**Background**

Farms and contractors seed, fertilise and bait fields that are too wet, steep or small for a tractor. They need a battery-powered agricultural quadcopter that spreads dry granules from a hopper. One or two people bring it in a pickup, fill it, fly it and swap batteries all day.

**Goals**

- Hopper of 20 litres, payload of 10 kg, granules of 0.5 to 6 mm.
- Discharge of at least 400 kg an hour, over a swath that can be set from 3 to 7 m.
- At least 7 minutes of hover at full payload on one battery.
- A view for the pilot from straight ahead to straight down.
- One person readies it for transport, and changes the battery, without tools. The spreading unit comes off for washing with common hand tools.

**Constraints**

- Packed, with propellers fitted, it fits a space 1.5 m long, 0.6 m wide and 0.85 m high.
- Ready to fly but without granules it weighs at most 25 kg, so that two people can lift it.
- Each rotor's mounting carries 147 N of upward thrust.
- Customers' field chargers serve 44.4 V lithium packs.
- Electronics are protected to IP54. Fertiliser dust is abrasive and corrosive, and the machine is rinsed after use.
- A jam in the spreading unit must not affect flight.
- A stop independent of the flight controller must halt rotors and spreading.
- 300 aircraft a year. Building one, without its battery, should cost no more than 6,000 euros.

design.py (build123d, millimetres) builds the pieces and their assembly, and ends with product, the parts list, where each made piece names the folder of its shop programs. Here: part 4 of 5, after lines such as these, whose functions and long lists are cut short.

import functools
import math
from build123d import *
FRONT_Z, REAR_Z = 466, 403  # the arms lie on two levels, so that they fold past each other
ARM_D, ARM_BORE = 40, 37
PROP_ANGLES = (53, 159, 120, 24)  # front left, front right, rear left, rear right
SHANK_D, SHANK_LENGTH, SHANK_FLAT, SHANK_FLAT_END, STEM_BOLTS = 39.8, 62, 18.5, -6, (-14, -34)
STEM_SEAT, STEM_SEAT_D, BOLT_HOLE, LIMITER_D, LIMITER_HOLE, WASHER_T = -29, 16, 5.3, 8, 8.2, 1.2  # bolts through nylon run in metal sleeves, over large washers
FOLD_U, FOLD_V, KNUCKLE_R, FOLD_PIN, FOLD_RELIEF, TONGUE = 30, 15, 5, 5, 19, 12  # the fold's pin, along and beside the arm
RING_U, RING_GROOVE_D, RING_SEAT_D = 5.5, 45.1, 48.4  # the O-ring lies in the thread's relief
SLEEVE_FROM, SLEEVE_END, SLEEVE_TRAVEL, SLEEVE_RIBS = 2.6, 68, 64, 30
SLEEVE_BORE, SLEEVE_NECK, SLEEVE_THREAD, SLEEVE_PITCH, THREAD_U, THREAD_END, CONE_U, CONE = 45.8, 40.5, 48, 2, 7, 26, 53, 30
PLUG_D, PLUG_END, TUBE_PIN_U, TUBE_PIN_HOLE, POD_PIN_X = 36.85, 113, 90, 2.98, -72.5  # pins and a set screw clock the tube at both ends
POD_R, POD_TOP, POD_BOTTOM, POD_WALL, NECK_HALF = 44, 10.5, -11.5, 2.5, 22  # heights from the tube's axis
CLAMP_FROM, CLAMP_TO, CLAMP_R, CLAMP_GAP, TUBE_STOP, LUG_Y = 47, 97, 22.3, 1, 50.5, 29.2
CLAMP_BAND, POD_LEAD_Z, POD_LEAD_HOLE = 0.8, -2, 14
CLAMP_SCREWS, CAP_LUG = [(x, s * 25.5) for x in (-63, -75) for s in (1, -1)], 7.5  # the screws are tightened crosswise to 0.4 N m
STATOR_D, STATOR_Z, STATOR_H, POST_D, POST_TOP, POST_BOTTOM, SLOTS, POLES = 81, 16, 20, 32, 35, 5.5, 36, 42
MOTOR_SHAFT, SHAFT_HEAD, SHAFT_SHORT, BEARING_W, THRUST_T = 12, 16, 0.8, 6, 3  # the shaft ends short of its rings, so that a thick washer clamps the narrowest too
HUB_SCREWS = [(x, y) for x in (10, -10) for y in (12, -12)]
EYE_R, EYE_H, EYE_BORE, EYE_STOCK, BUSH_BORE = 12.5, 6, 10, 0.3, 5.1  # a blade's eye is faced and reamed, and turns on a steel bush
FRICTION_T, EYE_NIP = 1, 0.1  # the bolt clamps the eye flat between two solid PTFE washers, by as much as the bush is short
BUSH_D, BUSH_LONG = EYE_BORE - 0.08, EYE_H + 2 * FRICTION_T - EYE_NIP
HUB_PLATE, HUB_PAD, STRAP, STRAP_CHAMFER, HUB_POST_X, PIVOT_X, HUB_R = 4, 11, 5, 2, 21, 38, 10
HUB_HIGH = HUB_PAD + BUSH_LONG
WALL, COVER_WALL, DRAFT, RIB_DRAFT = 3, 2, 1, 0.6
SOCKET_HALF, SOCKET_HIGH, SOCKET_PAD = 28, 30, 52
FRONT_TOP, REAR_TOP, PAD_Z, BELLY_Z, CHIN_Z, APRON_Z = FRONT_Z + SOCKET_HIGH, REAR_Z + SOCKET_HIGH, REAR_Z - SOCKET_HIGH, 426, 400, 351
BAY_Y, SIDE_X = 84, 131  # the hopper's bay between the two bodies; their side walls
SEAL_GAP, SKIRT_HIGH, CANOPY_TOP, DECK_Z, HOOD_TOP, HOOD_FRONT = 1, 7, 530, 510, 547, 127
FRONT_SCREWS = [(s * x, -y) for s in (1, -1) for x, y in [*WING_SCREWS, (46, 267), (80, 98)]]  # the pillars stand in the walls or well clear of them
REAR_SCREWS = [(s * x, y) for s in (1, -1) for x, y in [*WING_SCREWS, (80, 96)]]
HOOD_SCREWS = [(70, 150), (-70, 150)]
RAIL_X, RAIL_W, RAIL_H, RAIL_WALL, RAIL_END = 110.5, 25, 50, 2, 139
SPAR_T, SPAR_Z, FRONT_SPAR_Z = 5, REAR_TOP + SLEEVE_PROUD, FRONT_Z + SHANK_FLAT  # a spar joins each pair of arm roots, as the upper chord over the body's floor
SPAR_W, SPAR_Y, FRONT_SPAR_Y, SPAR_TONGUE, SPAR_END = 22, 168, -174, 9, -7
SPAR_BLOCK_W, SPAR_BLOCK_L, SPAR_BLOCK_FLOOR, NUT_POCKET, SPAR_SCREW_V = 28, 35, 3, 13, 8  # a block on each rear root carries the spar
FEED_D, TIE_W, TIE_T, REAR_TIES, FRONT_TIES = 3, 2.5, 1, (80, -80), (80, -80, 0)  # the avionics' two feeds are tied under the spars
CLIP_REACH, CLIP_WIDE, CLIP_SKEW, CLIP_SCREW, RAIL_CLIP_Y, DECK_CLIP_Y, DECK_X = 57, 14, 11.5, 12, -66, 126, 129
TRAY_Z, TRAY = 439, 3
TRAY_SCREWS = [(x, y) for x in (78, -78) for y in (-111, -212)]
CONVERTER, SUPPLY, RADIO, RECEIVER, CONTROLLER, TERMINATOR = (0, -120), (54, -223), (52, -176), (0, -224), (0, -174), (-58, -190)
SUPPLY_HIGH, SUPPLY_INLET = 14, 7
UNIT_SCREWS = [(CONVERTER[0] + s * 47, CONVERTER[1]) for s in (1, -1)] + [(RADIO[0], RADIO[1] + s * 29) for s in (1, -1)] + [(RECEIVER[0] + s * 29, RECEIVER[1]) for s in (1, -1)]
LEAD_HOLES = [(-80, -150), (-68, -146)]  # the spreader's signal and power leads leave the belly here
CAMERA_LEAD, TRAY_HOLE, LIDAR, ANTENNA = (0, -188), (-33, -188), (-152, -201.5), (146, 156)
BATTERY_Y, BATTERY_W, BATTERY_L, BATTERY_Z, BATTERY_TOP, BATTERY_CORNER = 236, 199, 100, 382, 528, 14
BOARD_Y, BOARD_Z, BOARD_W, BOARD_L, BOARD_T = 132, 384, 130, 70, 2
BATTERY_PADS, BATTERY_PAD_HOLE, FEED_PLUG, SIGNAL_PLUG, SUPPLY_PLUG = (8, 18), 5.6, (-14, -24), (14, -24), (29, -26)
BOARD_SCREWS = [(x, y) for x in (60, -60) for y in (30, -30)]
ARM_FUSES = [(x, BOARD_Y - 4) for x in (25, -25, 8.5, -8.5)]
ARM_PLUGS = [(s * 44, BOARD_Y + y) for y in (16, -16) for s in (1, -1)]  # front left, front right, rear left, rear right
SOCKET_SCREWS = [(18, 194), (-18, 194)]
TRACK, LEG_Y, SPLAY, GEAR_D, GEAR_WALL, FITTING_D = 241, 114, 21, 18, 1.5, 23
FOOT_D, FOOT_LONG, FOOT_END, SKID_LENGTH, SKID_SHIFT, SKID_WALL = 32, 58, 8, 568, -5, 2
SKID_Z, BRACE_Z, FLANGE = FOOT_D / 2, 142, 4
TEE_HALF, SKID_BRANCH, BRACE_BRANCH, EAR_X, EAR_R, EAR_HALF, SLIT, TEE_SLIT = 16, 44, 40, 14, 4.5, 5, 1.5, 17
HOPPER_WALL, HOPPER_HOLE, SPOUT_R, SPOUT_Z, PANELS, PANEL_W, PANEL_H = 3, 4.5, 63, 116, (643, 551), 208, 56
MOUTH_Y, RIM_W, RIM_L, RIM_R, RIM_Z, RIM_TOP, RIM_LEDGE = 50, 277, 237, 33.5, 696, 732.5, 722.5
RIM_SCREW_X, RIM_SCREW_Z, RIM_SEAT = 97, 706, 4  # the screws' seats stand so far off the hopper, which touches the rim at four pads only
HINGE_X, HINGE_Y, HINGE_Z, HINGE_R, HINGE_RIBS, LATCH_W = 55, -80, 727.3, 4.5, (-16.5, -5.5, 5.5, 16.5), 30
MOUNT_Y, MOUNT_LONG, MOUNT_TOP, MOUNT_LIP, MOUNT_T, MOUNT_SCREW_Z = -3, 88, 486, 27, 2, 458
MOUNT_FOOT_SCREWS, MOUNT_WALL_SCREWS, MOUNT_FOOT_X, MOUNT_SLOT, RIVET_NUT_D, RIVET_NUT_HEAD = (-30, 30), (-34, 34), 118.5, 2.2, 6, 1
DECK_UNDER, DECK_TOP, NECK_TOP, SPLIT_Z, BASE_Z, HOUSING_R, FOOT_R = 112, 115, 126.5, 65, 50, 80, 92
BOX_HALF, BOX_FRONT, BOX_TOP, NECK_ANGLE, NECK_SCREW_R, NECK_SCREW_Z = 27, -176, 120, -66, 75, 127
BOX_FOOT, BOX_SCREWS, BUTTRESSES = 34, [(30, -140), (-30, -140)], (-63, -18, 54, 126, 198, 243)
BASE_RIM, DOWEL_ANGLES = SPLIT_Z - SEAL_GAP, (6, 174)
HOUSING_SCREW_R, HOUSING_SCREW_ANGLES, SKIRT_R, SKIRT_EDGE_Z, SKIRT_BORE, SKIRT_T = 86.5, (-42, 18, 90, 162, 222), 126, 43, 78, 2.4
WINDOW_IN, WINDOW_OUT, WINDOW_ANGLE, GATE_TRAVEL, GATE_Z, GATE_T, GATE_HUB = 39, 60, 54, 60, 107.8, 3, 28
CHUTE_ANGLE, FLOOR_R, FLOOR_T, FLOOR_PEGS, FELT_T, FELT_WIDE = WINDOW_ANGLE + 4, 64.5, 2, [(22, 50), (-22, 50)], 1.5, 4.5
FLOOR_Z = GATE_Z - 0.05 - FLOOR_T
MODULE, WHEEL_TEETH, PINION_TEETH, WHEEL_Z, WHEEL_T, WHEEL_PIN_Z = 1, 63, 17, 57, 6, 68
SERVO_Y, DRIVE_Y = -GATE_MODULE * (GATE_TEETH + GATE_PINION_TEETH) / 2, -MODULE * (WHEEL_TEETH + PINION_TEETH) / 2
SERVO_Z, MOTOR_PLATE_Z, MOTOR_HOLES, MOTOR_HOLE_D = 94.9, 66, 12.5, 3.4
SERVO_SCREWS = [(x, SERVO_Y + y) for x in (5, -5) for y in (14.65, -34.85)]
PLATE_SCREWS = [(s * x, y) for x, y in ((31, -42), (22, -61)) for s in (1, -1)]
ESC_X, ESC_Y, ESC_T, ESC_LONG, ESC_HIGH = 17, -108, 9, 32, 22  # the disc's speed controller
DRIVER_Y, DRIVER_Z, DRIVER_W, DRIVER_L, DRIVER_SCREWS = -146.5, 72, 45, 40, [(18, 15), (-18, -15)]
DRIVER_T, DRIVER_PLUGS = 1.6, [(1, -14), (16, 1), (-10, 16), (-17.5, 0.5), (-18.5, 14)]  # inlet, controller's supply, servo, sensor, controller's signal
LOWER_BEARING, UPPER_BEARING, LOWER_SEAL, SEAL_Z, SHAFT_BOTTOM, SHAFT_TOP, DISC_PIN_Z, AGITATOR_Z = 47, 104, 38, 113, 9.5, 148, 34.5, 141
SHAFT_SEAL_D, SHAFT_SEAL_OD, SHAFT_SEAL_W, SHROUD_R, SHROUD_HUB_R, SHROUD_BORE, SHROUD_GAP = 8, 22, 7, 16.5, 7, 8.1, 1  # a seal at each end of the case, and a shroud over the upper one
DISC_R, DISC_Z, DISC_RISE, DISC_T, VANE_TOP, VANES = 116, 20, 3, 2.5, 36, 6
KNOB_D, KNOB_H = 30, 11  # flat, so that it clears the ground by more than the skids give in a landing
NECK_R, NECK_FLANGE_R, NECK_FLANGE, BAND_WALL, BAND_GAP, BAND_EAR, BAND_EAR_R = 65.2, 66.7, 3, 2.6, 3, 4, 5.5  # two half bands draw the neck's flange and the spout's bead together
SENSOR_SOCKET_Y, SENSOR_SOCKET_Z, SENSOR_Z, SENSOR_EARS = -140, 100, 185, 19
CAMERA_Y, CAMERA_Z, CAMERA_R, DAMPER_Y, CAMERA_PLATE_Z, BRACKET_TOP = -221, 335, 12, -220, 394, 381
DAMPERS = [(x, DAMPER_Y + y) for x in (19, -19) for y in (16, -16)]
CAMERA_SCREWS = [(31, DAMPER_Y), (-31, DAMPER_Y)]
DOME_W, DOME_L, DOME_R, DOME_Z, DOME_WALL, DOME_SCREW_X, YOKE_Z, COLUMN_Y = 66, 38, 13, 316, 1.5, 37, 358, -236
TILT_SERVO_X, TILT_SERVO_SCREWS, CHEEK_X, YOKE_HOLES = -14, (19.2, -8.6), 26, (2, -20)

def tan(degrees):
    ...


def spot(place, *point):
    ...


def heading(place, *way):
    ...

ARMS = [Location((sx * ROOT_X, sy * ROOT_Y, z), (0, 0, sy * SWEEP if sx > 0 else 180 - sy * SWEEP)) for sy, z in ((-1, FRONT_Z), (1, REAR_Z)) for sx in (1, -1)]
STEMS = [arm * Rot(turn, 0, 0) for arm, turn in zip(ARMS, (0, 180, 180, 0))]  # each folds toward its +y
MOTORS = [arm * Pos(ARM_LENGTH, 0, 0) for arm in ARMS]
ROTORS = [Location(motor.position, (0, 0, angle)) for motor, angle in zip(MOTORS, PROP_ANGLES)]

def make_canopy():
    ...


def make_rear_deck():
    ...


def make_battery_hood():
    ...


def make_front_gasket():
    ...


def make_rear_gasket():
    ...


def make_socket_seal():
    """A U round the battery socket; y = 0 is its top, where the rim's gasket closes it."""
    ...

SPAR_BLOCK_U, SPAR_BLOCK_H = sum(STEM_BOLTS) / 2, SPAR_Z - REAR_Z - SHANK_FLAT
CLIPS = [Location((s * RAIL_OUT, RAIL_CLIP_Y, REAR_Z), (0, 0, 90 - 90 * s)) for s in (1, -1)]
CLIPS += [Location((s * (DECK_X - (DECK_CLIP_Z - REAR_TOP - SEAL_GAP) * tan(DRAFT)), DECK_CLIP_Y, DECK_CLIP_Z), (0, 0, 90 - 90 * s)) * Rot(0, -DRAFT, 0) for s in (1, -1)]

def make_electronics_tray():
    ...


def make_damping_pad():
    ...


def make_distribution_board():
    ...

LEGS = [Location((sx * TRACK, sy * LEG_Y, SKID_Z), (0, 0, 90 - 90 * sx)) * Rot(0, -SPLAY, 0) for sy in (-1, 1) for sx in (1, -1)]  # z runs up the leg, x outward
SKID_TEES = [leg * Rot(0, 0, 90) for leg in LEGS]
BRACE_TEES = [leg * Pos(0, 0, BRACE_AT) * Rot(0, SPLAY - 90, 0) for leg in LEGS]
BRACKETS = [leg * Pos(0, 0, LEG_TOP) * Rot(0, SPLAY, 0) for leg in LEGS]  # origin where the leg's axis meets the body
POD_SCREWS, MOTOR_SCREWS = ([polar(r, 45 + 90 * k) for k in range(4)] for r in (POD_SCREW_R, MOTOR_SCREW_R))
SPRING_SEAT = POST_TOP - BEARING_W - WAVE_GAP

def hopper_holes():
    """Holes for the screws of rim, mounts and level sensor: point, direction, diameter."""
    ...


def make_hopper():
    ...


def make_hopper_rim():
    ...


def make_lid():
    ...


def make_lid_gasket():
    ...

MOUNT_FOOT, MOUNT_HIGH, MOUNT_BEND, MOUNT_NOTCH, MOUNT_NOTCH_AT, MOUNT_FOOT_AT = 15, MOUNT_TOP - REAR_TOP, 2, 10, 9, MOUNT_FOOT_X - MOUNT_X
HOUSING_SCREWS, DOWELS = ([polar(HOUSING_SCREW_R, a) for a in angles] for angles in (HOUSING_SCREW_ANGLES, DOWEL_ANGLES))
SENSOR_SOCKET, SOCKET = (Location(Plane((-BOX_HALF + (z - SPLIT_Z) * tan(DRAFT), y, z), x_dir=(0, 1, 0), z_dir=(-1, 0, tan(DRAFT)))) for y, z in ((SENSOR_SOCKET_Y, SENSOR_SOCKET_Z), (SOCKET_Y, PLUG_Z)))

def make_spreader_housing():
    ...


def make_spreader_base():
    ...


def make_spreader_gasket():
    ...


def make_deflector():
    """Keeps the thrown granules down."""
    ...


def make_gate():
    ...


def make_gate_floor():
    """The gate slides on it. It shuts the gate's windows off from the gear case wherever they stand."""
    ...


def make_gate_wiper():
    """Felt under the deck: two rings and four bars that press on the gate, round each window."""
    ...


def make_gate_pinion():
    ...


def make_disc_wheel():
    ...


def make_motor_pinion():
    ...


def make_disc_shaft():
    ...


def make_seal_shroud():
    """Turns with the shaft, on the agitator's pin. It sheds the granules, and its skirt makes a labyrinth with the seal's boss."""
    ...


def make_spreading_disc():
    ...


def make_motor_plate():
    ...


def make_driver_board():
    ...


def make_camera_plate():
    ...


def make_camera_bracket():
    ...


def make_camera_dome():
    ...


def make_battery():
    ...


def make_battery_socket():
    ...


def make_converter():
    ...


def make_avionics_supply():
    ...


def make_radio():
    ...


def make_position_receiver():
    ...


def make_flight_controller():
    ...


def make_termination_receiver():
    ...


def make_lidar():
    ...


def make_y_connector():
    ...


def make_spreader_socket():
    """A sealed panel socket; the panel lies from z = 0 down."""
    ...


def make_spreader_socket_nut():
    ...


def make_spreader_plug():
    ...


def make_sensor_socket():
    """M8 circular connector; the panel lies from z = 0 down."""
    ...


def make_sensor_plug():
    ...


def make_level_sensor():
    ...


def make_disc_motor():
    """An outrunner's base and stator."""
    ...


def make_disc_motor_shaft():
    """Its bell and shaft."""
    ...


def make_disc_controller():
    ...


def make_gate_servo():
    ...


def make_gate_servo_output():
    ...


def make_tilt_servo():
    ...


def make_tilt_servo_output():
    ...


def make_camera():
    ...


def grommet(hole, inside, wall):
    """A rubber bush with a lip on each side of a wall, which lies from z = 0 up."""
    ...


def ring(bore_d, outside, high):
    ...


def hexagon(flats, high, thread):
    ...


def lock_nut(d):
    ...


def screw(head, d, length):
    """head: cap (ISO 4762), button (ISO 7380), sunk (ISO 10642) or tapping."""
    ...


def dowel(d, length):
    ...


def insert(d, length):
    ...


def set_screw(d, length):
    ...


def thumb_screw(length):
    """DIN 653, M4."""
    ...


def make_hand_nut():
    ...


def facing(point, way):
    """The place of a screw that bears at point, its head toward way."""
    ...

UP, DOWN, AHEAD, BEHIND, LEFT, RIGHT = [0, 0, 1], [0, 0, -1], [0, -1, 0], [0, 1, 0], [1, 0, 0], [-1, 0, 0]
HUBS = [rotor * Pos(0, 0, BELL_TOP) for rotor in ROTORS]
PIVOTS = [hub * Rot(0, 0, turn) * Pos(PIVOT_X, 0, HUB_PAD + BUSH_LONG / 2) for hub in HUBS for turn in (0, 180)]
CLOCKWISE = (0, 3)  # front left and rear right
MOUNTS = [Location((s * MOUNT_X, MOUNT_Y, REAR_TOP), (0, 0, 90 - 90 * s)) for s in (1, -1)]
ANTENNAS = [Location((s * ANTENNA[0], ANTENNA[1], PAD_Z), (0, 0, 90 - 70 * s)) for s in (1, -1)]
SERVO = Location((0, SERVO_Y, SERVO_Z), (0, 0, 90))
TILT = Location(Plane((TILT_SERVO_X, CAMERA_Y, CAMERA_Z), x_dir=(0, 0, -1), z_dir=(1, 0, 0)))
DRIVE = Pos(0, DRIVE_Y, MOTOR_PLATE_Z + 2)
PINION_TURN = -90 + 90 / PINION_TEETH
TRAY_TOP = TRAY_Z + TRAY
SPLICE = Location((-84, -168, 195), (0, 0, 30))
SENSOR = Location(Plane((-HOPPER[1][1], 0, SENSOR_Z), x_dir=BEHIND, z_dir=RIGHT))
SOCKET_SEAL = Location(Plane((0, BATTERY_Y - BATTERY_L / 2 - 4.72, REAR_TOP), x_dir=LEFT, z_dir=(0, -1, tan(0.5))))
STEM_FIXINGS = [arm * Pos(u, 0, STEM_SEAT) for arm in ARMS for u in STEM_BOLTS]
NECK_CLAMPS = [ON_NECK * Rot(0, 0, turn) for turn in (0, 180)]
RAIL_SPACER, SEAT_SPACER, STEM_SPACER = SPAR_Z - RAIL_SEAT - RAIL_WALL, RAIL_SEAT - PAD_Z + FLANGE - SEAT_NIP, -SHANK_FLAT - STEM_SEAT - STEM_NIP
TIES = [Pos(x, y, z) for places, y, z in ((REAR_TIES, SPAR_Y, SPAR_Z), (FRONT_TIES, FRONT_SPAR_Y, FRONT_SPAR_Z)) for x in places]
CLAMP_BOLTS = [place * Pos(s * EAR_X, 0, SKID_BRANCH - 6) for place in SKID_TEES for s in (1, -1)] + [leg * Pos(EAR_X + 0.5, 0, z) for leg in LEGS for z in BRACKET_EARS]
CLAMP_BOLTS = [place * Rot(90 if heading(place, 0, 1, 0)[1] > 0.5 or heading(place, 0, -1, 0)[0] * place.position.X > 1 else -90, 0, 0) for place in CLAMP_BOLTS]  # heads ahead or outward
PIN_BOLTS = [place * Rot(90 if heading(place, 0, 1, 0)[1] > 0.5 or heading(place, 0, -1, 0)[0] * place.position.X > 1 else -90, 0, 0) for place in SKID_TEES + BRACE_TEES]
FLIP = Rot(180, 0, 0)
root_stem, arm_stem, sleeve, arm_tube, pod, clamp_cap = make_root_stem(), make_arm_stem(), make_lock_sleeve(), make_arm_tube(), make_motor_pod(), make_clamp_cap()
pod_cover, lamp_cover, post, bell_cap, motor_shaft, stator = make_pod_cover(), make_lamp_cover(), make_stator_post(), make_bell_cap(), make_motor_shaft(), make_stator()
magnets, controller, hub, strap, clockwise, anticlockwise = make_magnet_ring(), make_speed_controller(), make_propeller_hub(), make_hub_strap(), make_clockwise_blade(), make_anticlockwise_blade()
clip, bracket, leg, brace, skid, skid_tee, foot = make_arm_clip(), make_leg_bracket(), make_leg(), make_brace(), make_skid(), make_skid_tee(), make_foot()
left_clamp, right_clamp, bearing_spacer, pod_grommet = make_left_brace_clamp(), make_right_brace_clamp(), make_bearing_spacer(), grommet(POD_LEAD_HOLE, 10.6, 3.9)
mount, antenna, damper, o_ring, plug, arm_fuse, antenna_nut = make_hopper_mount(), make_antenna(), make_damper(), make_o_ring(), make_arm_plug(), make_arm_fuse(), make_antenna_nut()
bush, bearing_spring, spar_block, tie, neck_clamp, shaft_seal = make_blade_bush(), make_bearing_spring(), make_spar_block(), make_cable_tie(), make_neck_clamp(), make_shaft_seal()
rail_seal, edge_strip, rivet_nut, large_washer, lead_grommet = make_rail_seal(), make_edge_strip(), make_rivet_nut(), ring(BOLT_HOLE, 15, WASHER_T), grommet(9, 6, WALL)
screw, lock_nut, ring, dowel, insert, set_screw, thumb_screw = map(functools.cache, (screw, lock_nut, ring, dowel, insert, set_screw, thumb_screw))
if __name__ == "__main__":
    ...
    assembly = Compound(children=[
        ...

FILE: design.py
        *[place * tie for place in TIES],  # Cable tie
        Pos(0, 0, FRONT_TOP) * make_front_gasket(),  # Front gasket-1
        Pos(0, 0, REAR_TOP) * make_rear_gasket(),  # Rear gasket-1
        Location() * make_canopy(),  # Canopy-1
        Location() * make_rear_deck(),  # Rear deck-1
        Location() * make_battery_hood(),  # Battery hood-1
        *[Pos(x, y, z) * insert(4, 6) for points, z in ((FRONT_SCREWS, FRONT_TOP), (REAR_SCREWS, REAR_TOP)) for x, y in points],  # Cover insert
        *[Pos(x, y, z + SEAL_GAP + SKIRT_HIGH) * screw("button", 4, 14) for points, z in ((FRONT_SCREWS, FRONT_TOP), (REAR_SCREWS, REAR_TOP)) for x, y in points],  # Cover screw
        *[facing((x, y, DECK_Z - COVER_WALL), DOWN) * screw("tapping", 2.9, 9.5) for x, y in HOOD_SCREWS],  # Hood screw
        *[place * clip for place in CLIPS],  # Arm clip
        *[place * facing((4, y, 0), LEFT) * screw("tapping", 3.5, 9.5) for place in CLIPS[:2] for y in (CLIP_SCREW, -CLIP_SCREW)],  # Rail clip screw
        *[place * facing((4, y, 0), LEFT) * screw("button", 3, 12) for place in CLIPS[2:] for y in (CLIP_SCREW, -CLIP_SCREW)],  # Deck clip screw
        *[place * facing((-COVER_WALL, y, 0), RIGHT) * lock_nut(3) for place in CLIPS[2:] for y in (CLIP_SCREW, -CLIP_SCREW)],  # Deck clip nut
        # Landing gear
        *[place * bracket for place in BRACKETS],  # Leg bracket
        *[place * leg for place in LEGS],  # Leg
        *[place * left_clamp for place in BRACE_TEES],  # Left brace clamp
        *[place * right_clamp for place in BRACE_TEES],  # Right brace clamp
        *[place * skid_tee for place in SKID_TEES],  # Skid tee
        *[Location((0, s * LEG_Y, BRACE_Z), (0, 90, 0)) * brace for s in (-1, 1)],  # Brace
        *[Location((s * TRACK, 0, SKID_Z), (0, -s * SPLAY, 0)) * Location(Plane((0, 0, 0), x_dir=(0, 0, 1), z_dir=(0, 1, 0))) * skid for s in (1, -1)],  # Skid
        *[facing((sx * TRACK, SKID_SHIFT + sy * (SKID_LENGTH / 2 + FOOT_END), SKID_Z), (0, -sy, 0)) * foot for sy in (-1, 1) for sx in (1, -1)],  # Foot
        *[place * Pos(0, 0, EAR_HALF) * screw("cap", 3, 16) for place in CLAMP_BOLTS],  # Gear clamp screw
        *[place * FLIP * Pos(0, 0, EAR_HALF) * lock_nut(3) for place in CLAMP_BOLTS],  # Gear clamp nut
        *[place * facing((x, EAR_HALF, BRACE_BRANCH - 6), BEHIND) * screw("tapping", 2.9, 13) for place in BRACE_TEES for x in (EAR_X, -EAR_X)],  # Brace screw
        *[place * Pos(0, 0, 12) * screw("button", 3, 30) for place in PIN_BOLTS],  # Tee bolt
        *[place * FLIP * Pos(0, 0, 12) * lock_nut(3) for place in PIN_BOLTS],  # Tee nut
        # Arms
        *[place * root_stem for place in STEMS],  # Root stem
        *[place * ring(BOLT_HOLE, LIMITER_D, STEM_SPACER) for place in STEM_FIXINGS],  # Stem spacer
        *[place * FLIP * large_washer for place in STEM_FIXINGS],  # Stem washer
        *[place * FLIP * Pos(0, 0, WASHER_T) * screw("cap", 5, 65) for place in STEM_FIXINGS],  # Stem bolt
        *[arm * Pos(u, 0, SHANK_FLAT + under) * lock_nut(5) for arms, under in ((ARMS[:2], SPAR_T), (ARMS[2:], SPAR_BLOCK_FLOOR)) for arm in arms for u in STEM_BOLTS],  # Stem nut
        *[place * facing((RING_U, 0, 0), LEFT) * o_ring for place in STEMS],  # Sleeve O-ring
        *[place * arm_stem for place in STEMS],  # Arm stem
        *[place * Pos(FOLD_U, FOLD_V, -13) * dowel(FOLD_PIN, 26) for place in STEMS],  # Fold pin
        *[place * sleeve for place in ARMS],  # Lock sleeve
        *[place * arm_tube for place in ARMS],  # Arm tube
        *[place * facing((TUBE_PIN_U, 0, s * (ARM_D / 2 - 0.2)), (0, 0, -s)) * dowel(3, 8) for place in ARMS for s in (1, -1)],  # Tube pin
        # Motors
        *[place * pod for place in MOTORS],  # Motor pod
        *[place * clamp_cap for place in MOTORS],  # Clamp cap
        *[place * facing((POD_PIN_X, 0, -CLAMP_R - CLAMP_BAND), DOWN) * set_screw(4, 5) for place in MOTORS],  # Pod pin
        *[place * Pos(x, y, CAP_LUG) * screw("cap", 3, 16) for place in MOTORS for x, y in CLAMP_SCREWS],  # Pod clamp screw
        *[place * pod_cover for place in MOTORS],  # Pod cover
        *[place * facing((x, y, POD_BOTTOM - POD_WALL), DOWN) * screw("cap", 3, 10) for place in MOTORS for x, y in POD_SCREWS],  # Pod cover screw
        *[place * lamp_cover for place in MOTORS],  # Lamp cover
        *[place * controller for place in MOTORS],  # Speed controller
        *[place * facing((0.6 - TUBE_STOP, 0, POD_LEAD_Z), LEFT) * pod_grommet for place in MOTORS],  # Pod grommet
        *[place * post for place in MOTORS],  # Stator post
        *[place * facing((x, y, POD_TOP - POD_WALL - 0.5), DOWN) * screw("cap", 4, 8) for place in MOTORS for x, y in MOTOR_SCREWS],  # Motor screw
        *[place * stator for place in MOTORS],  # Stator
        *[place * Pos(0, 0, z) * ring(17, 24, BEARING_W) for place in MOTORS for z in (POST_TOP - BEARING_W, POST_BOTTOM)],  # Motor bearing outer
        *[place * Pos(0, 0, z) * ring(12, 15.8, BEARING_W) for place in MOTORS for z in (POST_TOP - BEARING_W, POST_BOTTOM)],  # Motor bearing inner
        *[place * Pos(0, 0, SPRING_SEAT) * bearing_spring for place in MOTORS],  # Bearing spring
        *[place * Pos(0, 0, POST_BOTTOM + BEARING_W) * bearing_spacer for place in ROTORS],  # Bearing spacer
        *[place * magnets for place in ROTORS],  # Magnet ring
        *[place * bell_cap for place in ROTORS],  # Bell cap
        *[place * motor_shaft for place in ROTORS],  # Motor shaft
        *[place * Pos(0, 0, POST_BOTTOM - THRUST_T) * ring(BOLT_HOLE, 15, THRUST_T) for place in ROTORS],  # Thrust washer
        *[place * facing((0, 0, POST_BOTTOM - THRUST_T), DOWN) * screw("button", 5, 12) for place in ROTORS],  # Thrust screw
        # Propellers
        *[place * hub for place in HUBS],  # Propeller hub
        *[place * Pos(x, y, HUB_PLATE) * screw("cap", 3, 10) for place in HUBS for x, y in HUB_SCREWS],  # Hub screw
        *[place * Pos(0, 0, -BUSH_LONG / 2) * bush for place in PIVOTS],  # Blade bush
        *[place * Pos(0, 0, z) * ring(EYE_BORE + 0.2, 20, FRICTION_T) for place in PIVOTS for z in (EYE_NIP / 4 - EYE_H / 2 - FRICTION_T, EYE_H / 2 - EYE_NIP / 4)],  # Friction washer
        *[place * clockwise for k, place in enumerate(PIVOTS) if k // 2 in CLOCKWISE],  # Clockwise blade
        *[place * anticlockwise for k, place in enumerate(PIVOTS) if k // 2 not in CLOCKWISE],  # Anticlockwise blade
        *[place * Pos(0, 0, HUB_HIGH) * strap for place in HUBS],  # Hub strap
        *[place * Pos(s * PIVOT_X, 0, HUB_HIGH + STRAP) * screw("sunk", 5, 20) for place in HUBS for s in (1, -1)],  # Blade bolt
        *[place * Pos(s * HUB_POST_X, 0, HUB_HIGH + STRAP) * screw("cap", 4, 12) for place in HUBS for s in (1, -1)],  # Strap screw
        # Electrics
        Pos(0, BOARD_Y, BOARD_Z) * make_distribution_board(),  # Distribution board-1
        *[Pos(x, BOARD_Y + y, BOARD_Z + BOARD_T) * screw("tapping", 2.9, 9.5) for x, y in BOARD_SCREWS],  # Board screw
        *[Pos(x, y, BOARD_Z + BOARD_T) * plug for x, y in ARM_PLUGS],  # Arm plug
        *[Pos(x, y, BOARD_Z + BOARD_T) * arm_fuse for x, y in ARM_FUSES],  # Arm fuse
        Location() * make_battery_socket(),  # Battery socket-1
        SOCKET_SEAL * make_socket_seal(),  # Socket seal-1

        *[Pos(x, y, BATTERY_Z + 4.5) * screw("tapping", 2.9, 9.5) for x, y in SOCKET_SCREWS],  # Socket screw
        Location() * make_battery(),  # Battery-1
        Pos(0, 0, TRAY_Z) * make_electronics_tray(),  # Electronics tray-1
        *[Pos(x, y, TRAY_TOP) * screw("tapping", 2.9, 9.5) for x, y in TRAY_SCREWS],  # Tray screw
        Pos(*TRAY_HOLE, TRAY_Z) * grommet(10, 7.4, TRAY),  # Tray grommet-1
        *[Pos(*at, z) * lead_grommet for at, z in ((LEAD_HOLES[1], BELLY_Z), (CAMERA_LEAD, CHIN_Z))],  # Lead grommet
        Pos(*CONVERTER, TRAY_TOP) * make_converter(),  # Converter-1
        Pos(*SUPPLY, TRAY_TOP) * make_avionics_supply(),  # Avionics supply-1
        Location((*RADIO, TRAY_TOP), (0, 0, 90)) * make_radio(),  # Radio-1
        Pos(*RECEIVER, TRAY_TOP) * make_position_receiver(),  # Position receiver-1
        *[Pos(x, y, TRAY_TOP + 2) * screw("cap", 3, 5) for x, y in UNIT_SCREWS],  # Unit screw
        Pos(*CONTROLLER, TRAY_TOP) * make_damping_pad(),  # Damping pad-1
        Pos(*CONTROLLER, TRAY_TOP + 4) * make_flight_controller(),  # Flight controller-1
        Pos(*TERMINATOR, TRAY_TOP) * make_termination_receiver(),  # Termination receiver-1
        Location((*LIDAR, FRONT_Z - SOCKET_HIGH + (-LIDAR[0] - SIDE_X) * tan(DRAFT)), (0, DRAFT, 0)) * make_lidar(),  # Lidar-1
        *[place * antenna for place in ANTENNAS],  # Antenna
        *[place * Pos(0, 0, WALL) * antenna_nut for place in ANTENNAS],  # Antenna nut
        SPLICE * make_y_connector(),  # Y connector-1
        # Camera
        Pos(0, 0, CAMERA_PLATE_Z) * make_camera_plate(),  # Camera plate-1
        *[facing((x, y, CAMERA_PLATE_Z), DOWN) * screw("tapping", 2.9, 9.5) for x, y in CAMERA_SCREWS],  # Camera screw
        *[Pos(x, y, BRACKET_TOP) * damper for x, y in DAMPERS],  # Damper
        Location() * make_camera_bracket(),  # Camera bracket-1
        TILT * make_tilt_servo(),  # Tilt servo-1
        TILT * make_tilt_servo_output(),  # Tilt servo output-1
        *[facing((TILT_SERVO_X, CAMERA_Y, CAMERA_Z + z), RIGHT) * screw("tapping", 2.2, 6.5) for z in TILT_SERVO_SCREWS],  # Tilt servo screw
        Pos(0, CAMERA_Y, CAMERA_Z) * make_camera(),  # Camera-1
        facing((CHEEK_X + 3, CAMERA_Y, CAMERA_Z), RIGHT) * dowel(3, 8),  # Camera pin-1
        Location() * make_camera_dome(),  # Camera dome-1
        *[facing((s * DOME_SCREW_X, CAMERA_Y, YOKE_Z - 2), DOWN) * screw("tapping", 2.2, 6.5) for s in (1, -1)],  # Dome screw
        # Hopper
        Location() * make_hopper(),  # Hopper-1
        *[place * mount for place in MOUNTS],  # Hopper mount
        *[place * Pos(MOUNT_FOOT_AT, y, MOUNT_T) * screw("tapping", 3.5, 9.5) for place in MOUNTS for y in MOUNT_FOOT_SCREWS],  # Mount screw
        *[facing(at, -Vector(way)) * rivet_nut for at, way, _ in hopper_holes()[4:8]],  # Rivet nut
        *[facing(Vector(at) - Vector(way) * (RIVET_NUT_HEAD + MOUNT_T), -Vector(way)) * thumb_screw(12) for at, way, _ in hopper_holes()[4:8]],  # Hopper screw
        Location() * make_hopper_rim(),  # Hopper rim-1
        *[facing(Vector(at) - Vector(way) * RIM_SEAT, -Vector(way)) * screw("button", 4, 14) for at, way, _ in hopper_holes()[:4]],  # Rim screw
        *[facing(Vector(at) + Vector(way) * HOPPER_WALL, way) * lock_nut(4) for at, way, _ in hopper_holes()[:4]],  # Hopper nut
        Pos(0, MOUTH_Y, RIM_TOP) * make_lid_gasket(),  # Lid gasket-1
        Location() * make_lid(),  # Lid-1
        *[facing((x - 18, HINGE_Y, HINGE_Z), LEFT) * dowel(3, 36) for x in (HINGE_X, -HINGE_X)],  # Lid pin
        SENSOR * make_level_sensor(),  # Level sensor-1
        *[SENSOR * Pos(s * SENSOR_EARS, 0, 2) * screw("button", 3, 10) for s in (1, -1)],  # Sensor screw
        *[SENSOR * Pos(s * SENSOR_EARS, 0, -HOPPER_WALL) * FLIP * lock_nut(3) for s in (1, -1)],  # Sensor nut
        # Spreader
        Location() * make_spreader_housing(),  # Spreader housing-1
        *[place * neck_clamp for place in NECK_CLAMPS],  # Neck clamp
        *[place * facing((NECK_SCREW_R, BAND_GAP / 2 + BAND_EAR, NECK_SCREW_Z), BEHIND) * screw("cap", 4, 20) for place in NECK_CLAMPS],  # Neck screw
        *[place * facing((NECK_SCREW_R, -BAND_GAP / 2 - BAND_EAR, NECK_SCREW_Z), AHEAD) * lock_nut(4) for place in NECK_CLAMPS],  # Neck nut
        SENSOR_SOCKET * make_sensor_socket(),  # Sensor socket-1
        SENSOR_SOCKET * Pos(0, 0, -WALL - 2) * hexagon(10, 2, 8),  # Sensor socket nut-1
        SENSOR_SOCKET * make_sensor_plug(),  # Sensor plug-1
        Location() * make_spreader_base(),  # Spreader base-1
        Pos(0, 0, BASE_RIM) * make_spreader_gasket(),  # Spreader gasket-1
        *[Pos(x, y, SPLIT_Z - 6) * dowel(3, 12) for x, y in DOWELS],  # Housing dowel
        *[facing((x, y, BASE_RIM - WALL), DOWN) * screw("tapping", 2.9, 13) for x, y in BOX_SCREWS],  # Box screw
        Location() * make_deflector(),  # Deflector-1
        *[facing((x, y, BASE_Z - SKIRT_T), DOWN) * screw("tapping", 3.5, 25) for x, y in HOUSING_SCREWS],  # Housing screw
        SOCKET * make_spreader_socket(),  # Spreader socket-1
        SOCKET * Pos(0, 0, -WALL - 2) * make_spreader_socket_nut(),  # Spreader socket nut-1
        SOCKET * make_spreader_plug(),  # Spreader plug-1
        *[Pos(0, 0, z) * ring(13.7, 22, 7) for z in (LOWER_BEARING, UPPER_BEARING)],  # Disc bearing outer
        *[Pos(0, 0, z) * ring(8, 12.5, 7) for z in (LOWER_BEARING, UPPER_BEARING)],  # Disc bearing inner
        facing((0, 0, SEAL_Z + SHAFT_SEAL_W), DOWN) * shaft_seal,  # Shaft seal-1
        Pos(0, 0, LOWER_SEAL) * shaft_seal,  # Shaft seal-2
        Location() * make_seal_shroud(),  # Seal shroud-1
        Location() * make_disc_shaft(),  # Disc shaft-1
        Pos(0, 0, WHEEL_Z) * make_disc_wheel(),  # Disc wheel-1
        *[facing((0, -8, z), BEHIND) * dowel(3, 16) for z in (WHEEL_PIN_Z, DISC_PIN_Z)],  # Drive pin
        facing((0, -30, AGITATOR_Z), BEHIND) * dowel(3, 60),  # Agitator-1
        Location() * make_spreading_disc(),  # Spreading disc-1
        facing((0, 0, DISC_Z), DOWN) * make_hand_nut(),  # Hand nut-1
        Pos(0, 0, MOTOR_PLATE_Z) * make_motor_plate(),  # Motor plate-1
        *[Pos(x, y, MOTOR_PLATE_Z + 2) * screw("tapping", 2.9, 9.5) for x, y in PLATE_SCREWS],  # Plate screw
        DRIVE * make_disc_motor(),  # Disc motor-1
        DRIVE * make_disc_motor_shaft(),  # Disc motor shaft-1
        Pos(ESC_X, ESC_Y, BASE_RIM) * make_disc_controller(),  # Disc controller-1
        *[facing((s * MOTOR_HOLES, DRIVE_Y, MOTOR_PLATE_Z), DOWN) * screw("button", 3, 6) for s in (1, -1)],  # Disc motor screw
        Location((0, DRIVE_Y, WHEEL_Z - 1), (0, 0, PINION_TURN)) * make_motor_pinion(),  # Motor pinion-1
        Pos(0, 0, GATE_Z) * make_gate(),  # Gate-1
        Pos(0, 0, FLOOR_Z) * make_gate_floor(),  # Gate floor-1
        Pos(0, 0, DECK_UNDER - FELT_T) * make_gate_wiper(),  # Gate wiper-1
        SERVO * make_gate_servo(),  # Gate servo-1
        SERVO * make_gate_servo_output(),  # Gate servo output-1
        *[Pos(x, y, SERVO_Z + 2.5) * screw("tapping", 4.2, 13) for x, y in SERVO_SCREWS],  # Servo screw
        Location((0, SERVO_Y, GATE_Z - 0.3), (0, 0, -90)) * make_gate_pinion(),  # Gate pinion-1
        Pos(0, SERVO_Y, GATE_Z - 0.3 + GATE_T) * ring(3.2, 7, 0.5),  # Pinion washer-1
        Pos(0, SERVO_Y, GATE_Z + 0.2 + GATE_T) * screw("button", 3, 5),  # Pinion screw-1
        Pos(0, DRIVER_Y, DRIVER_Z) * make_driver_board(),  # Driver board-1
        *[Pos(x, DRIVER_Y + y, DRIVER_Z + DRIVER_T) * screw("tapping", 2.9, 9.5) for x, y in DRIVER_SCREWS],  # Driver screw
    ])

    def made(material, finish, *names, **more):
        return {name: {"folder": name.lower().replace(" ", "_"), "material": material, "finish": finish, **more} for name in names}

    def bought(what, *names, **more):
        return {name: {"bought": what, **more} for name in names}

    def n(name, *numbers):
        return [f"{name}-{k}" for k in numbers or (1,)]

    def every(name, count):
        return n(name, *range(1, count + 1))

    def share(name, k, each=1):
        """The copies that belong to arm, leg or rotor k."""
        return n(name, *range(k * each + 1, (k + 1) * each + 1))

    def put(copies, way=None, travel=40, **more):
        return {"put": copies, **({"from": list(way), "travel": travel} if way else {}), **more}

    def thread(male, d, pitch, a, b):
        return {"male": male, "d": d, "pitch": pitch, "from": list(a), "to": list(b)}

    def lead(d, finish, *corners, body="frame"):
        """A cable along corners (x, y, z) or (body, x, y, z), bent on a radius of three diameters and more."""
        corners = [tuple(c) for c in corners]
        owners, points = [c[0] if len(c) == 4 else body for c in corners], [Vector(c[-3:]) for c in corners]
        ways = [(b - a).normalized() for a, b in zip(points, points[1:])]
        through = [(owners[0], points[0], ways[0])]
        for k in range(1, len(points) - 1):
            back = min(3.3 * d * tan(ways[k - 1].get_angle(ways[k]) / 2), (points[k] - points[k - 1]).length * (1 if k == 1 else 0.5) - 0.3, (points[k + 1] - points[k]).length * (1 if k == len(points) - 2 else 0.5) - 0.3)
            through += [(owners[k], points[k] - ways[k - 1] * back, ways[k - 1]), (owners[k], points[k] + ways[k] * back, ways[k])] if back > 0.5 else [(owners[k], points[k], ways[k])]
        through.append((owners[-1], points[-1], ways[-1]))
        return {"d": d, "finish": finish, "through": [[owner, [round(v, 2) for v in at], [round(v, 3) for v in way]] for owner, at, way in through]}

    NAMES, FOUR = ["front left", "front right", "rear left", "rear right"], range(4)
    BLADES = [*n("Clockwise blade", 1, 2), *every("Anticlockwise blade", 4), *n("Clockwise blade", 3, 4)]
    FOLDS, BLADE_SWING, LID_SWING, JAW_SWING = (123.3, 123.3, 126, 126), (-120, 115), 112, 4.5
    NYLON, BLACK, ANODISED = "PA6-GF30", "#232325 plastic", "#1d1d1f anodised aluminium"
    STAINLESS = {"finish": "stainless steel"}  # A2 screws throughout; those in metal are set with thread locker, which has no join
    CHANNEL_X = RAIL_X - 4.5  # the cables' way in a rail, beside its bolts

    def jaws(k):
        """The jaws of the clip that takes arm k."""
        return [f"{NAMES[k]} clip {jaw} jaw" for jaw in ("upper", "lower")]

    def stowed(k):
        """Where rotor k and its blades stand while the arm folds: hub across the arm, blades pointing out."""
        turn = (MOTORS[k].orientation.Z + 90 - PROP_ANGLES[k] + 180) % 360 - 180
        return {f"{NAMES[k]} sleeve": 360 * SLEEVE_TRAVEL / SLEEVE_PITCH, f"{NAMES[k]} rotor": turn, f"{NAMES[k]} blade 1": -90, f"{NAMES[k]} blade 2": 90, **dict.fromkeys(jaws(k), JAW_SWING)}

    def arm_leads(k):
        """Two 12 AWG cores and the throttle lead. They lie one above the other, so that all three bend alike round the fold's pin."""
        s, arm, (x, y), leads = (1, -1)[k % 2], f"{NAMES[k]} arm", ARM_PLUGS[k], []
        for d, colour, start, rise, in_pod in ((4.5, "red rubber", (x + 3.6, y, BOARD_Z + 20), 2.4, (2.3, -0.8)), (4.5, "black rubber", (x - 3.6, y, BOARD_Z + 20), -2.4, (-2.3, -0.8)),
                                               (2, "white rubber", (x, BOARD_Y + (y - BOARD_Y) * 0.2, BOARD_Z + BOARD_T), -5.8, (0, 3.4))):
            way = ([(*start[:2], 422), (s * 66, 175, 420), (s * CHANNEL_X, 173, 411), (s * CHANNEL_X, 126, 410), (s * CHANNEL_X, -148, 410), (s * CHANNEL_X, -172, 432), (s * 98, -174, 459), (s * 66, -136, 450), (s * 66, -136, 486)] if k < 2
                   else [(*start[:2], 440), (*spot(STEMS[k], -90, 0, 0)[:2], REAR_Z + 3)])
            beside = [spot(STEMS[k], u, v, 0) for u, v in ((-58, 4), (-40, 7.2), (-8, 7.2), (14, -2))]
            slack = [spot(STEMS[k], u, v, 0) for u, v in ((48, -2), (120, 0), *[(150 + 44 * j, 14 * (-1) ** j) for j in range(6)])]  # pays out 40 mm as the arm folds
            ends = [spot(MOTORS[k], u, in_pod[0], z + in_pod[1]) for u, z in ((-100, POD_LEAD_Z), (-42, POD_LEAD_Z), (-22, -7))]
            leads.append(lead(d, colour, start, *[(*p[:2], p[2] + rise) for p in way + beside], *[(arm, *p[:2], p[2] + rise) for p in slack], *[(arm, *p) for p in ends]))
        return leads

    def driver_plug(k, z=DRIVER_Z + DRIVER_T):
        return DRIVER_PLUGS[k][0], DRIVER_Y + DRIVER_PLUGS[k][1], z

    def through_rail(s, z):
        return [(s * CHANNEL_X, 158, z), (s * CHANNEL_X, -160, z)]

    def avionics_feed(s):
        """From its own fuse, under the rear spar, through its own rail and under the front spar."""
        plug, inlet, rear, front = (s * SUPPLY_PLUG[0], BOARD_Y + SUPPLY_PLUG[1]), (SUPPLY[0] + s * SUPPLY_INLET, SUPPLY[1]), SPAR_Z - FEED_D / 2, FRONT_SPAR_Z - FEED_D / 2
        return lead(FEED_D, "red rubber", (*plug, BOARD_Z + BOARD_T), (*plug, rear), (plug[0], SPAR_Y, rear), (s * CHANNEL_X, SPAR_Y, rear), (s * CHANNEL_X, 146, 427), (s * CHANNEL_X, -151, 427),
                    (s * 98, FRONT_SPAR_Y, front), (inlet[0], FRONT_SPAR_Y, front), (*inlet, front), (*inlet, TRAY_TOP + SUPPLY_HIGH - 2))

    def gear_step(name, k, places, side):
        return put(n(name, k + 1), heading(places[k], 0, 0, side), 35)

    def trestle(ks):
        return [put(n("Brace", ks[0] // 2 + 1)), *[step for k in ks for step in (
            put(share("Left brace clamp", k), heading(LEGS[k], 0, 1, 0)), put(share("Leg", k), heading(LEGS[k], 0, -1, 0)), put(share("Right brace clamp", k), heading(LEGS[k], 0, -1, 0)),
            put(share("Leg bracket", k), heading(LEGS[k], 0, 0, 1), 70),
            put(share("Skid tee", k), heading(LEGS[k], 0, 0, -1), 50), gear_step("Tee bolt", 4 + k, PIN_BOLTS, 1), gear_step("Tee nut", 4 + k, PIN_BOLTS, -1),
            put(share("Brace screw", k, 2), heading(LEGS[k], 0, 1, 0)), *[gear_step(name, j, CLAMP_BOLTS, side) for j in (2 * k, 2 * k + 1, 2 * k + 8, 2 * k + 9) for name, side in (("Gear clamp screw", 1), ("Gear clamp nut", -1))])]]

    def motor_steps(k):
        return [put(share("Stator post", k)), put(share("Bearing spring", k), UP), put(n("Motor bearing outer", 2 * k + 1) + n("Motor bearing inner", 2 * k + 1), UP), put(share("Bearing spacer", k), DOWN),
                put(n("Motor bearing outer", 2 * k + 2) + n("Motor bearing inner", 2 * k + 2), DOWN),
                put(share("Stator", k), UP), put(share("Motor pod", k), DOWN), put(share("Motor screw", k, 4), DOWN), put(share("Pod grommet", k), heading(MOTORS[k], -1, 0, 0), 60),
                put([f"@bell {k + 1}"], UP, 60), put(share("Thrust washer", k), DOWN),
                put(share("Thrust screw", k), DOWN), put([f"@pod cover {k + 1}"], DOWN), put(share("Pod cover screw", k, 4), DOWN)]

    def root_steps(ks, cover):
        """Two roots go into a body, and are bolted down with what lies on their flats."""
        return [*[put(share("Root stem", k), heading(ARMS[k], 1, 0, 0), 70) for k in ks], put(cover, UP),
                *[put(share(name, k, 2), way, travel) for k in ks for name, way, travel in (("Stem washer", DOWN, 20), ("Stem bolt", DOWN, 70), ("Stem nut", UP, 40))]]

    def arm_steps(k):
        out = heading(ARMS[k], 1, 0, 0)
        return [put(share("Sleeve O-ring", k), in_place="opened"), put(share("Arm stem", k), out, 30), put(share("Fold pin", k), UP),
                put(share("Lock sleeve", k), out, 120), put(share("Arm tube", k), out, 60), put(n("Tube pin", 2 * k + 1), UP, 15), put(n("Tube pin", 2 * k + 2), DOWN, 15),
                put([f"@motor {k + 1}"], out, 60), put(share("Pod pin", k), DOWN, 15), put(share("Clamp cap", k), UP), put(share("Pod clamp screw", k, 4), UP)]

    def propeller_steps(k):
        return [put(share("Propeller hub", k)), put(share("Blade bush", k, 2), UP), put(n("Friction washer", 4 * k + 1, 4 * k + 3), UP), put(BLADES[2 * k:2 * k + 2], UP), put(n("Friction washer", 4 * k + 2, 4 * k + 4), UP),
                put(share("Hub strap", k), UP), put(share("Strap screw", k, 2), UP), put(share("Blade bolt", k, 2), UP)]

    product = {
        "name": "Agricultural spreader quadcopter, 20 litres",
        "yearly": 300,
        "balances": True,
        "pieces": {
            **made(NYLON, "#38383b plastic", "Front body", "Rear body"),
            **made(NYLON, BLACK, "Leg bracket", "Skid tee", "Left brace clamp", "Right brace clamp", "Spreader housing", "Spreader base", "Neck clamp", "Deflector"),
            **made(NYLON, BLACK, "Lock sleeve", threads=[thread(False, SLEEVE_THREAD, SLEEVE_PITCH, (THREAD_U + 1, 0, 0), (THREAD_END + 3, 0, 0))]),
            **made(NYLON, "#2c2c2e plastic", "Clockwise blade", "Anticlockwise blade"),
            **made("PA6", BLACK, "Spreading disc", "Arm clip"),
            **made("ASA", "#ececee plastic", "Canopy", "Rear deck", "Hopper rim"),
            **made("ASA", "#f4782c plastic", "Battery hood"),
            **made("HDPE", "#f7f7f7 plastic", "Hopper"),
            **made("PC", "#3a3a3e plastic", "Lid"),
            **made("PC", "clear", "Lamp cover", "Camera dome"),
            **made("PA12", BLACK, "Camera bracket"),
            **made("felt", "white felt", "Gate wiper"),
            **made("rubber EPDM", "black rubber", "Foot"),
            **made("foam", "black rubber", "Front gasket", "Rear gasket", "Lid gasket", "Damping pad", "Rail seal", "Socket seal", "Spreader gasket"),
            **made("acetal (POM)", "white plastic", "Disc wheel", "Gate floor", "Seal shroud"),
            **made("brass C360", "brass", "Motor pinion"),
            **made("aluminium A380", "#1e1e20 paint", "Motor pod", "Clamp cap", "Pod cover"),
            **made("aluminium 6061-T6", ANODISED, "Leg", "Brace", "Skid", "Arm stem", "Stator post", "Bell cap", "Propeller hub", "Hub strap", "Front spar", "Rear spar"),
            **made("aluminium 6061-T6", ANODISED, "Spar block", threads=[thread(False, 5, 0.8, (0, v, 0), (0, v, SPAR_BLOCK_H)) for v in (SPAR_SCREW_V, -SPAR_SCREW_V)]),
            **made("aluminium 6061-T6", ANODISED, "Root stem", threads=[thread(True, SLEEVE_THREAD, SLEEVE_PITCH, (THREAD_U, 0, 0), (THREAD_END, 0, 0))]),
            **made("aluminium 6061-T6", "aluminium", "Bearing spacer"),
            **made("aluminium 6061-T6", "#55555a anodised aluminium", "Gate", "Gate pinion"),
            **made("aluminium 6063-T6", "#66666a anodised aluminium", "Left rail", "Right rail"),
            **made("aluminium 5052-H32", ANODISED, "Hopper mount", "Electronics tray", "Camera plate", "Motor plate"),
            **made("stainless steel 303", "stainless steel", "Motor shaft", "Disc shaft", "Blade bush"),
            **made("FR4", "green plastic", "Distribution board", "Driver board"),
            **bought("roll-wrapped carbon tube 40 x 37, cut to length and drilled", "Arm tube", material="carbon fibre", finish="#1d1d1f plastic", grams=110),
            **bought("brushless outrunner motor set 8120, 100 KV, 44.4 V, 2400 W for seconds", "Stator", material="electrical steel and copper", finish="copper", grams=370),
            **bought("brushless outrunner motor set 8120, 100 KV, 44.4 V, 2400 W for seconds", "Magnet ring", material="steel", finish="#252528 paint", grams=140),
            **bought("potted sensorless speed controller 12S 80 A with position lamp", "Speed controller", material="epoxy", finish="black plastic", grams=75),
            **bought("smart lithium battery pack in a hard case, 44.4 V 16 Ah, with protection, fuse and thermistor", "Battery", material="PC-ABS", finish="#e4e4e6 plastic", grams=4700),
            **bought("blind-mate battery socket 60 V 250 A, anti-spark", "Battery socket", material="PA6", finish="black plastic", grams=70),  # both poles and the data pins lie in one block
            **bought("XT60 socket and plug 60 A, mated", "Arm plug", material="PA6", finish="yellow plastic", grams=8),
            **bought("class T fuse 60 A, 160 V DC, breaks 20 kA DC, in two soldered clips", "Arm fuse", material="FR4", finish="white plastic", grams=20),
            **bought("converter module 300 W, 60 V in, 24 V 12.5 A out, current-limited, with enable input", "Converter", material="aluminium", finish=ANODISED, grams=170),
            **bought("redundant power module, two 60 V inputs on ideal diodes, 2 x 5 V 3 A, 5 V 1 A and 12 V 2 A out, latching sockets", "Avionics supply", material="aluminium", finish=ANODISED, grams=26),
            **bought("video and telemetry radio 2.4 GHz, 12 V", "Radio", material="aluminium", finish="#55555a paint", grams=60),
            **bought("RTK satellite receiver with patch antenna and compass, 5 V", "Position receiver", material="ABS", finish="black plastic", grams=50),
            **bought("flight controller with inertial sensors and barometer, 5 V", "Flight controller", material="aluminium", finish=ANODISED, grams=75),
            **bought("flight termination receiver 868 MHz, 5 V, with five switched channels and an enable output", "Termination receiver", material="ABS", finish="black plastic", grams=25),
            **bought("lidar height sensor 5 V", "Lidar", material="ABS", finish="#9a9a9e plastic", grams=12),
            **bought("hinged rod antenna 2.4 GHz on SMA bulkhead", "Antenna", material="TPE", finish="black plastic", grams=16, threads=[thread(True, 6.35, 0.706, (0, 0, 0), (0, 0, 8))]),
            **bought("SMA bulkhead nut 1/4-36", "Antenna nut", material="brass", finish="brass", grams=0.5, threads=[thread(False, 6.35, 0.706, (0, 0, 0), (0, 0, 2.5))]),
            **bought("overmoulded Y splice of the spreader's lead", "Y connector", material="PVC", finish="black plastic", grams=12),
            **bought("sealed circular panel socket M16, 4 pins, 15 A, IP67", "Spreader socket", material="zinc", finish="black paint", grams=9, threads=[thread(True, 16, 1, (0, 0, 0), (0, 0, -9)), thread(True, 16, 1, (0, 0, 4.5), (0, 0, 11.5))]),
            **bought("panel nut M16 x 1", "Spreader socket nut", material="brass", finish="steel", grams=1.5, threads=[thread(False, 16, 1, (0, 0, 0), (0, 0, 2))]),
            **bought("sealed circular cable plug M16, 4 contacts, 15 A, IP67", "Spreader plug", material="PA6", finish="black plastic", grams=18, threads=[thread(False, 16, 1, (0, 0, 4.5), (0, 0, 11.5))]),
            **bought("capacitive level sensor 5 V", "Level sensor", material="ABS", finish="white plastic", grams=9),
            **bought("sealed M8 panel socket, 3 pins, 60 V 3 A", "Sensor socket", material="brass", finish="steel", grams=5, threads=[thread(True, 8, 0.5, (0, 0, 0), (0, 0, -10)), thread(True, 8, 1, (0, 0, 3), (0, 0, 9))]),
            **bought("panel nut M8 x 0.5", "Sensor socket nut", material="brass", finish="steel", grams=0.6, threads=[thread(False, 8, 0.5, (0, 0, 0), (0, 0, 2))]),
            **bought("sealed M8 cable plug, 3 contacts, 60 V 3 A", "Sensor plug", material="TPU", finish="black plastic", grams=5, threads=[thread(False, 8, 1, (0, 0, 3), (0, 0, 9))]),
            **bought("potted sensorless speed controller 6S 20 A, with a 7.4 V 5 A servo supply", "Disc controller", material="epoxy", finish="black plastic", grams=18),
            **bought("flat star knob M6, 30 x 11, tapped through", "Hand nut", material="PA6", finish="black plastic", grams=8, threads=[thread(False, 6, 1, (0, 0, 0), (0, 0, KNOB_H))]),
            **bought("blind rivet nut M4, closed end, large head, stainless", "Rivet nut", material="stainless steel 304", grams=2, threads=[thread(False, 4, 0.7, (0, 0, RIVET_NUT_HEAD), (0, 0, -11))], **STAINLESS),
            **bought("knurled thumb screw DIN 653 M4 x 12, stainless", "Hopper screw", material="stainless steel 303", grams=6.5, threads=[thread(True, 4, 0.7, (0, 0, 0), (0, 0, -12))], **STAINLESS),
            **bought("PTFE washer 10.2 x 20 x 1", "Friction washer", material="PTFE", finish="white plastic", grams=0.5),
            **bought("wave spring washer 20 x 23.8 x 0.35, three waves, free height 1.4, 60 N/mm, stainless", "Bearing spring", material="stainless steel 301", grams=0.36, flexible=True, **STAINLESS),
            **bought("edge protection strip for 2 mm metal, 130 long", "Edge strip", material="PVC", finish="black rubber", grams=1.2),
            **bought(f"spacer sleeve 8 x 5.3, cut to {STEM_SPACER:g}", "Stem spacer", material="aluminium", finish="aluminium", grams=0.8),
            **bought(f"spacer sleeve 8 x 5.3, cut to {SEAT_SPACER:g}", "Seat spacer", material="aluminium", finish="aluminium", grams=1),
            **bought(f"spacer sleeve 10 x 5.3, cut to {RAIL_SPACER:g}", "Rail spacer", material="aluminium", finish="aluminium", grams=7.4),

            **bought("weatherproof cable tie, 100 long and 2.5 wide, 80 N", "Cable tie", material="PA6", finish="black plastic", grams=0.25),
            **bought("brushless outrunner motor 5035, 190 KV, 24 V 200 W, shaft 5", "Disc motor", material="electrical steel and copper", finish="copper", grams=150, threads=[thread(False, 3, 0.5, (s * MOTOR_HOLES, 0, 0), (s * MOTOR_HOLES, 0, 6)) for s in (1, -1)]),
            **bought("brushless outrunner motor 5035, 190 KV, 24 V 200 W, shaft 5", "Disc motor shaft", material="steel C45", finish="steel", grams=90),
            **bought("hobby servo standard 65 g, digital, 270 deg, 3.2 N m at 7.4 V", "Gate servo", material="pa6, glass-filled", finish="black plastic", grams=63.8),
            **bought("hobby servo standard 65 g, digital, 270 deg, 3.2 N m at 7.4 V", "Gate servo output", material="brass", finish="brass", grams=1.2, threads=[thread(False, 3, 0.5, (0, 0, 15.4), (0, 0, 10.6))]),
            **bought("hobby servo micro 13 g, metal gears, 0.18 N m", "Tilt servo", material="pa6, glass-filled", finish="black plastic", grams=12.7),
            **bought("hobby servo micro 13 g, metal gears, 0.18 N m", "Tilt servo output", material="brass", finish="brass", grams=0.7),
            **bought("first-person camera 12 V with two lamps", "Camera", material="aluminium", finish="aluminium", grams=28),
            **bought("gimbal damper ball 15 x 13", "Damper", material="silicone", finish="#3c3c3e rubber", grams=1.5),
            **bought("rotary shaft seal 8 x 22 x 7, type AS, nbr, stainless spring, greased between its lips", "Shaft seal", material="rubber", finish="black rubber", grams=5.1),
            **bought("thick washer 5.3 x 15 x 3, hardened stainless", "Thrust washer", material="stainless steel 420", grams=3.6, **STAINLESS),
            **bought("large washer ISO 7093 M5, stainless", "Frame washer", "Stem washer", material="stainless steel 304", finish="stainless steel", grams=1.5),
            **bought("cable grommet for a 14 mm hole", "Pod grommet", material="rubber EPDM", finish="black rubber", grams=0.5),
            **bought("cable grommet for a 10 mm hole", "Tray grommet", material="rubber EPDM", finish="black rubber", grams=0.4),
            **bought("cable grommet for a 9 mm hole", "Lead grommet", material="rubber EPDM", finish="black rubber", grams=0.4),
            **bought("knurled hinge pin 3 x 36, for plastics", "Lid pin", material="stainless steel 303", grams=2, **STAINLESS),
            **bought("ORING 45x2", "Sleeve O-ring"),
            **bought("BEARING 6901", "Motor bearing outer", "Motor bearing inner"),
            **bought("BEARING 608", "Disc bearing outer", "Disc bearing inner", material="stainless steel 420", **STAINLESS),  # S608-2RS: stainless, and sealed on both sides
            **bought("INSERT M4x6", "Cover insert"), **bought("ISO4026 M4x5", "Pod pin", **STAINLESS),
            **bought("ISO4762 M5x75", "Frame bolt", **STAINLESS), **bought("ISO4762 M5x65", "Stem bolt", **STAINLESS), **bought("ISO4762 M4x20", "Neck screw", **STAINLESS),
            **bought("ISO10642 M5x80", "Spar bolt", **STAINLESS), **bought("ISO10642 M5x16", "Spar screw", **STAINLESS),
            **bought("ISO4762 M4x12", "Strap screw", **STAINLESS), **bought("ISO4762 M4x8", "Motor screw", **STAINLESS),
            **bought("ISO4762 M3x16", "Gear clamp screw", "Pod clamp screw", **STAINLESS), **bought("ISO4762 M3x10", "Pod cover screw", "Hub screw", **STAINLESS),
            **bought("ISO4762 M3x5", "Unit screw", **STAINLESS), **bought("ISO10642 M5x20", "Blade bolt", **STAINLESS), **bought("ISO7380 M5x12", "Thrust screw", **STAINLESS),
            **bought("ISO7380 M3x30", "Tee bolt", **STAINLESS), **bought("ISO7380 M3x12", "Deck clip screw", **STAINLESS), **bought("ISO7380 M3x6", "Disc motor screw", **STAINLESS),
            **bought("ISO7380 M3x5", "Pinion screw", **STAINLESS), **bought("ISO7089 M3", "Pinion washer", **STAINLESS), **bought("ISO7380 M4x14", "Cover screw", "Rim screw", **STAINLESS), **bought("TAPPING 2.9x13", "Brace screw", "Box screw", **STAINLESS),
            **bought("TAPPING 3.5x25", "Housing screw", **STAINLESS), **bought("TAPPING 4.2x13", "Servo screw", **STAINLESS),
            **bought("TAPPING 3.5x9.5", "Rail clip screw", "Mount screw", **STAINLESS), **bought("TAPPING 2.2x6.5", "Tilt servo screw", "Dome screw", **STAINLESS),
            **bought("TAPPING 2.9x9.5", "Hood screw", "Board screw", "Socket screw", "Tray screw", "Camera screw", "Plate screw", "Driver screw", **STAINLESS), **bought("ISO7380 M3x10", "Sensor screw", **STAINLESS),
            **bought("ISO7040 M5", "Frame nut", "Stem nut", **STAINLESS), **bought("ISO10511 M4", "Neck nut", "Hopper nut", **STAINLESS), **bought("ISO10511 M3", "Deck clip nut", "Gear clamp nut", "Tee nut", "Sensor nut", **STAINLESS),
            **bought("ISO2338 5x26", "Fold pin", **STAINLESS), **bought("ISO2338 3x60", "Agitator", **STAINLESS),
            **bought("ISO2338 3x16", "Drive pin", **STAINLESS), **bought("ISO2338 3x8", "Camera pin", "Tube pin", **STAINLESS), **bought("ISO2338 3x12", "Housing dowel", **STAINLESS)},
        "bodies": {
            "frame": n("Rear body"),
            **{f"{NAMES[k]} arm": [c for name, each in (("Arm stem", 1), ("Arm tube", 1), ("Tube pin", 2), ("Pod pin", 1), ("Motor pod", 1), ("Clamp cap", 1), ("Pod clamp screw", 4), ("Pod cover", 1), ("Pod cover screw", 4), ("Lamp cover", 1),
                                                       ("Pod grommet", 1), ("Speed controller", 1), ("Stator post", 1), ("Motor screw", 4), ("Stator", 1), ("Motor bearing outer", 2), ("Bearing spring", 1)) for c in share(name, k, each)] for k in FOUR},
            **{f"{NAMES[k]} sleeve": share("Lock sleeve", k) for k in FOUR},
            **{f"{NAMES[k]} rotor": [c for name, each in (("Motor shaft", 1), ("Magnet ring", 1), ("Bell cap", 1), ("Motor bearing inner", 2), ("Bearing spacer", 1), ("Thrust washer", 1), ("Thrust screw", 1), ("Propeller hub", 1), ("Hub screw", 4),
                                                         ("Blade bush", 2), ("Friction washer", 4), ("Hub strap", 1), ("Blade bolt", 2), ("Strap screw", 2)) for c in share(name, k, each)] for k in FOUR},
            **{f"{NAMES[j // 2]} blade {j % 2 + 1}": [BLADES[j]] for j in range(8)},
            "lid": n("Lid"), "camera": n("Camera") + n("Tilt servo output"), "gate": n("Gate"), "gate pinion": n("Gate servo output") + n("Gate pinion") + n("Pinion washer") + n("Pinion screw"),
            "disc": n("Disc shaft") + n("Disc wheel") + every("Drive pin", 2) + n("Agitator") + n("Seal shroud") + n("Spreading disc") + n("Hand nut") + every("Disc bearing inner", 2),
            "disc pinion": n("Disc motor shaft") + n("Motor pinion")},
        "joins": [
            # The inserts are melted in, not pressed cold
            *[[c, "Front body-1" if k < 8 else "Rear body-1", "press"] for k, c in enumerate(every("Cover insert", 14))],
            *[[c, "Front body-1" if k < 4 else "Rear body-1", "press"] for k, c in enumerate(every("Stem spacer", 8))],
            *[[c, "Rear spar-1" if k < len(REAR_TIES) else "Front spar-1", "tie"] for k, c in enumerate(every("Cable tie", len(TIES)))],
            *[[c, "Spreader base-1", "press"] for c in every("Housing dowel", 2)], *[[c, "Hopper-1", "crimp"] for c in every("Rivet nut", 4)],
            *[[f"Tube pin-{j + 1}", f"Arm stem-{j // 2 + 1}", "press"] for j in range(8)], *[[f"Edge strip-{k + 1}", ("Left rail-1", "Right rail-1")[k % 2], "press"] for k in FOUR],
            *[[f"Rail seal-{k + 1}", ("Front body-1", "Rear body-1")[k // 2], "glue"] for k in FOUR], ["Socket seal-1", "Rear body-1", "glue"],
            ["Spreader gasket-1", "Spreader base-1", "glue"], ["Gate wiper-1", "Spreader housing-1", "glue"],
            *[[f"{a}-{k + 1}", f"{b}-{k + 1}", how] for k in FOUR for a, b, how in (
                ("Fold pin", "Root stem", "press"), ("Arm tube", "Arm stem", "glue"), ("Arm tube", "Motor pod", "clamp"), ("Arm tube", "Clamp cap", "clamp"),
                ("Stator", "Stator post", "glue"), ("Magnet ring", "Bell cap", "glue"),
                ("Motor shaft", "Bell cap", "press"), ("Speed controller", "Pod cover", "glue"), ("Lamp cover", "Pod cover", "glue"), ("Leg", "Leg bracket", "clamp"), ("Leg", "Skid tee", "clamp"))],
            *[[f"Motor bearing outer-{2 * k + j}", f"Stator post-{k + 1}", how] for k in FOUR for j, how in ((1, "glue"), (2, "press"))],
            *[[f"Brace-{k // 2 + 1}", f"{hand} brace clamp-{k + 1}", "clamp"] for k in FOUR for hand in ("Left", "Right")],
            *[[f"Foot-{k + 1}", f"Skid-{k % 2 + 1}", "press"] for k in FOUR],
            *[[c, "Distribution board-1", "solder"] for c in every("Arm plug", 4) + every("Arm fuse", 4)], *[[c, holder, "snap"] for c in every("Damper", 4) for holder in ("Camera plate-1", "Camera bracket-1")],
            *[[c, "Hopper rim-1", "press"] for c in every("Lid pin", 2)], *[[c, "Disc shaft-1", "press"] for c in every("Drive pin", 2) + n("Agitator")],
            ["Front gasket-1", "Front body-1", "glue"], ["Rear gasket-1", "Rear body-1", "glue"], ["Lid gasket-1", "Hopper rim-1", "glue"], ["Battery-1", "Rear deck-1", "snap"],
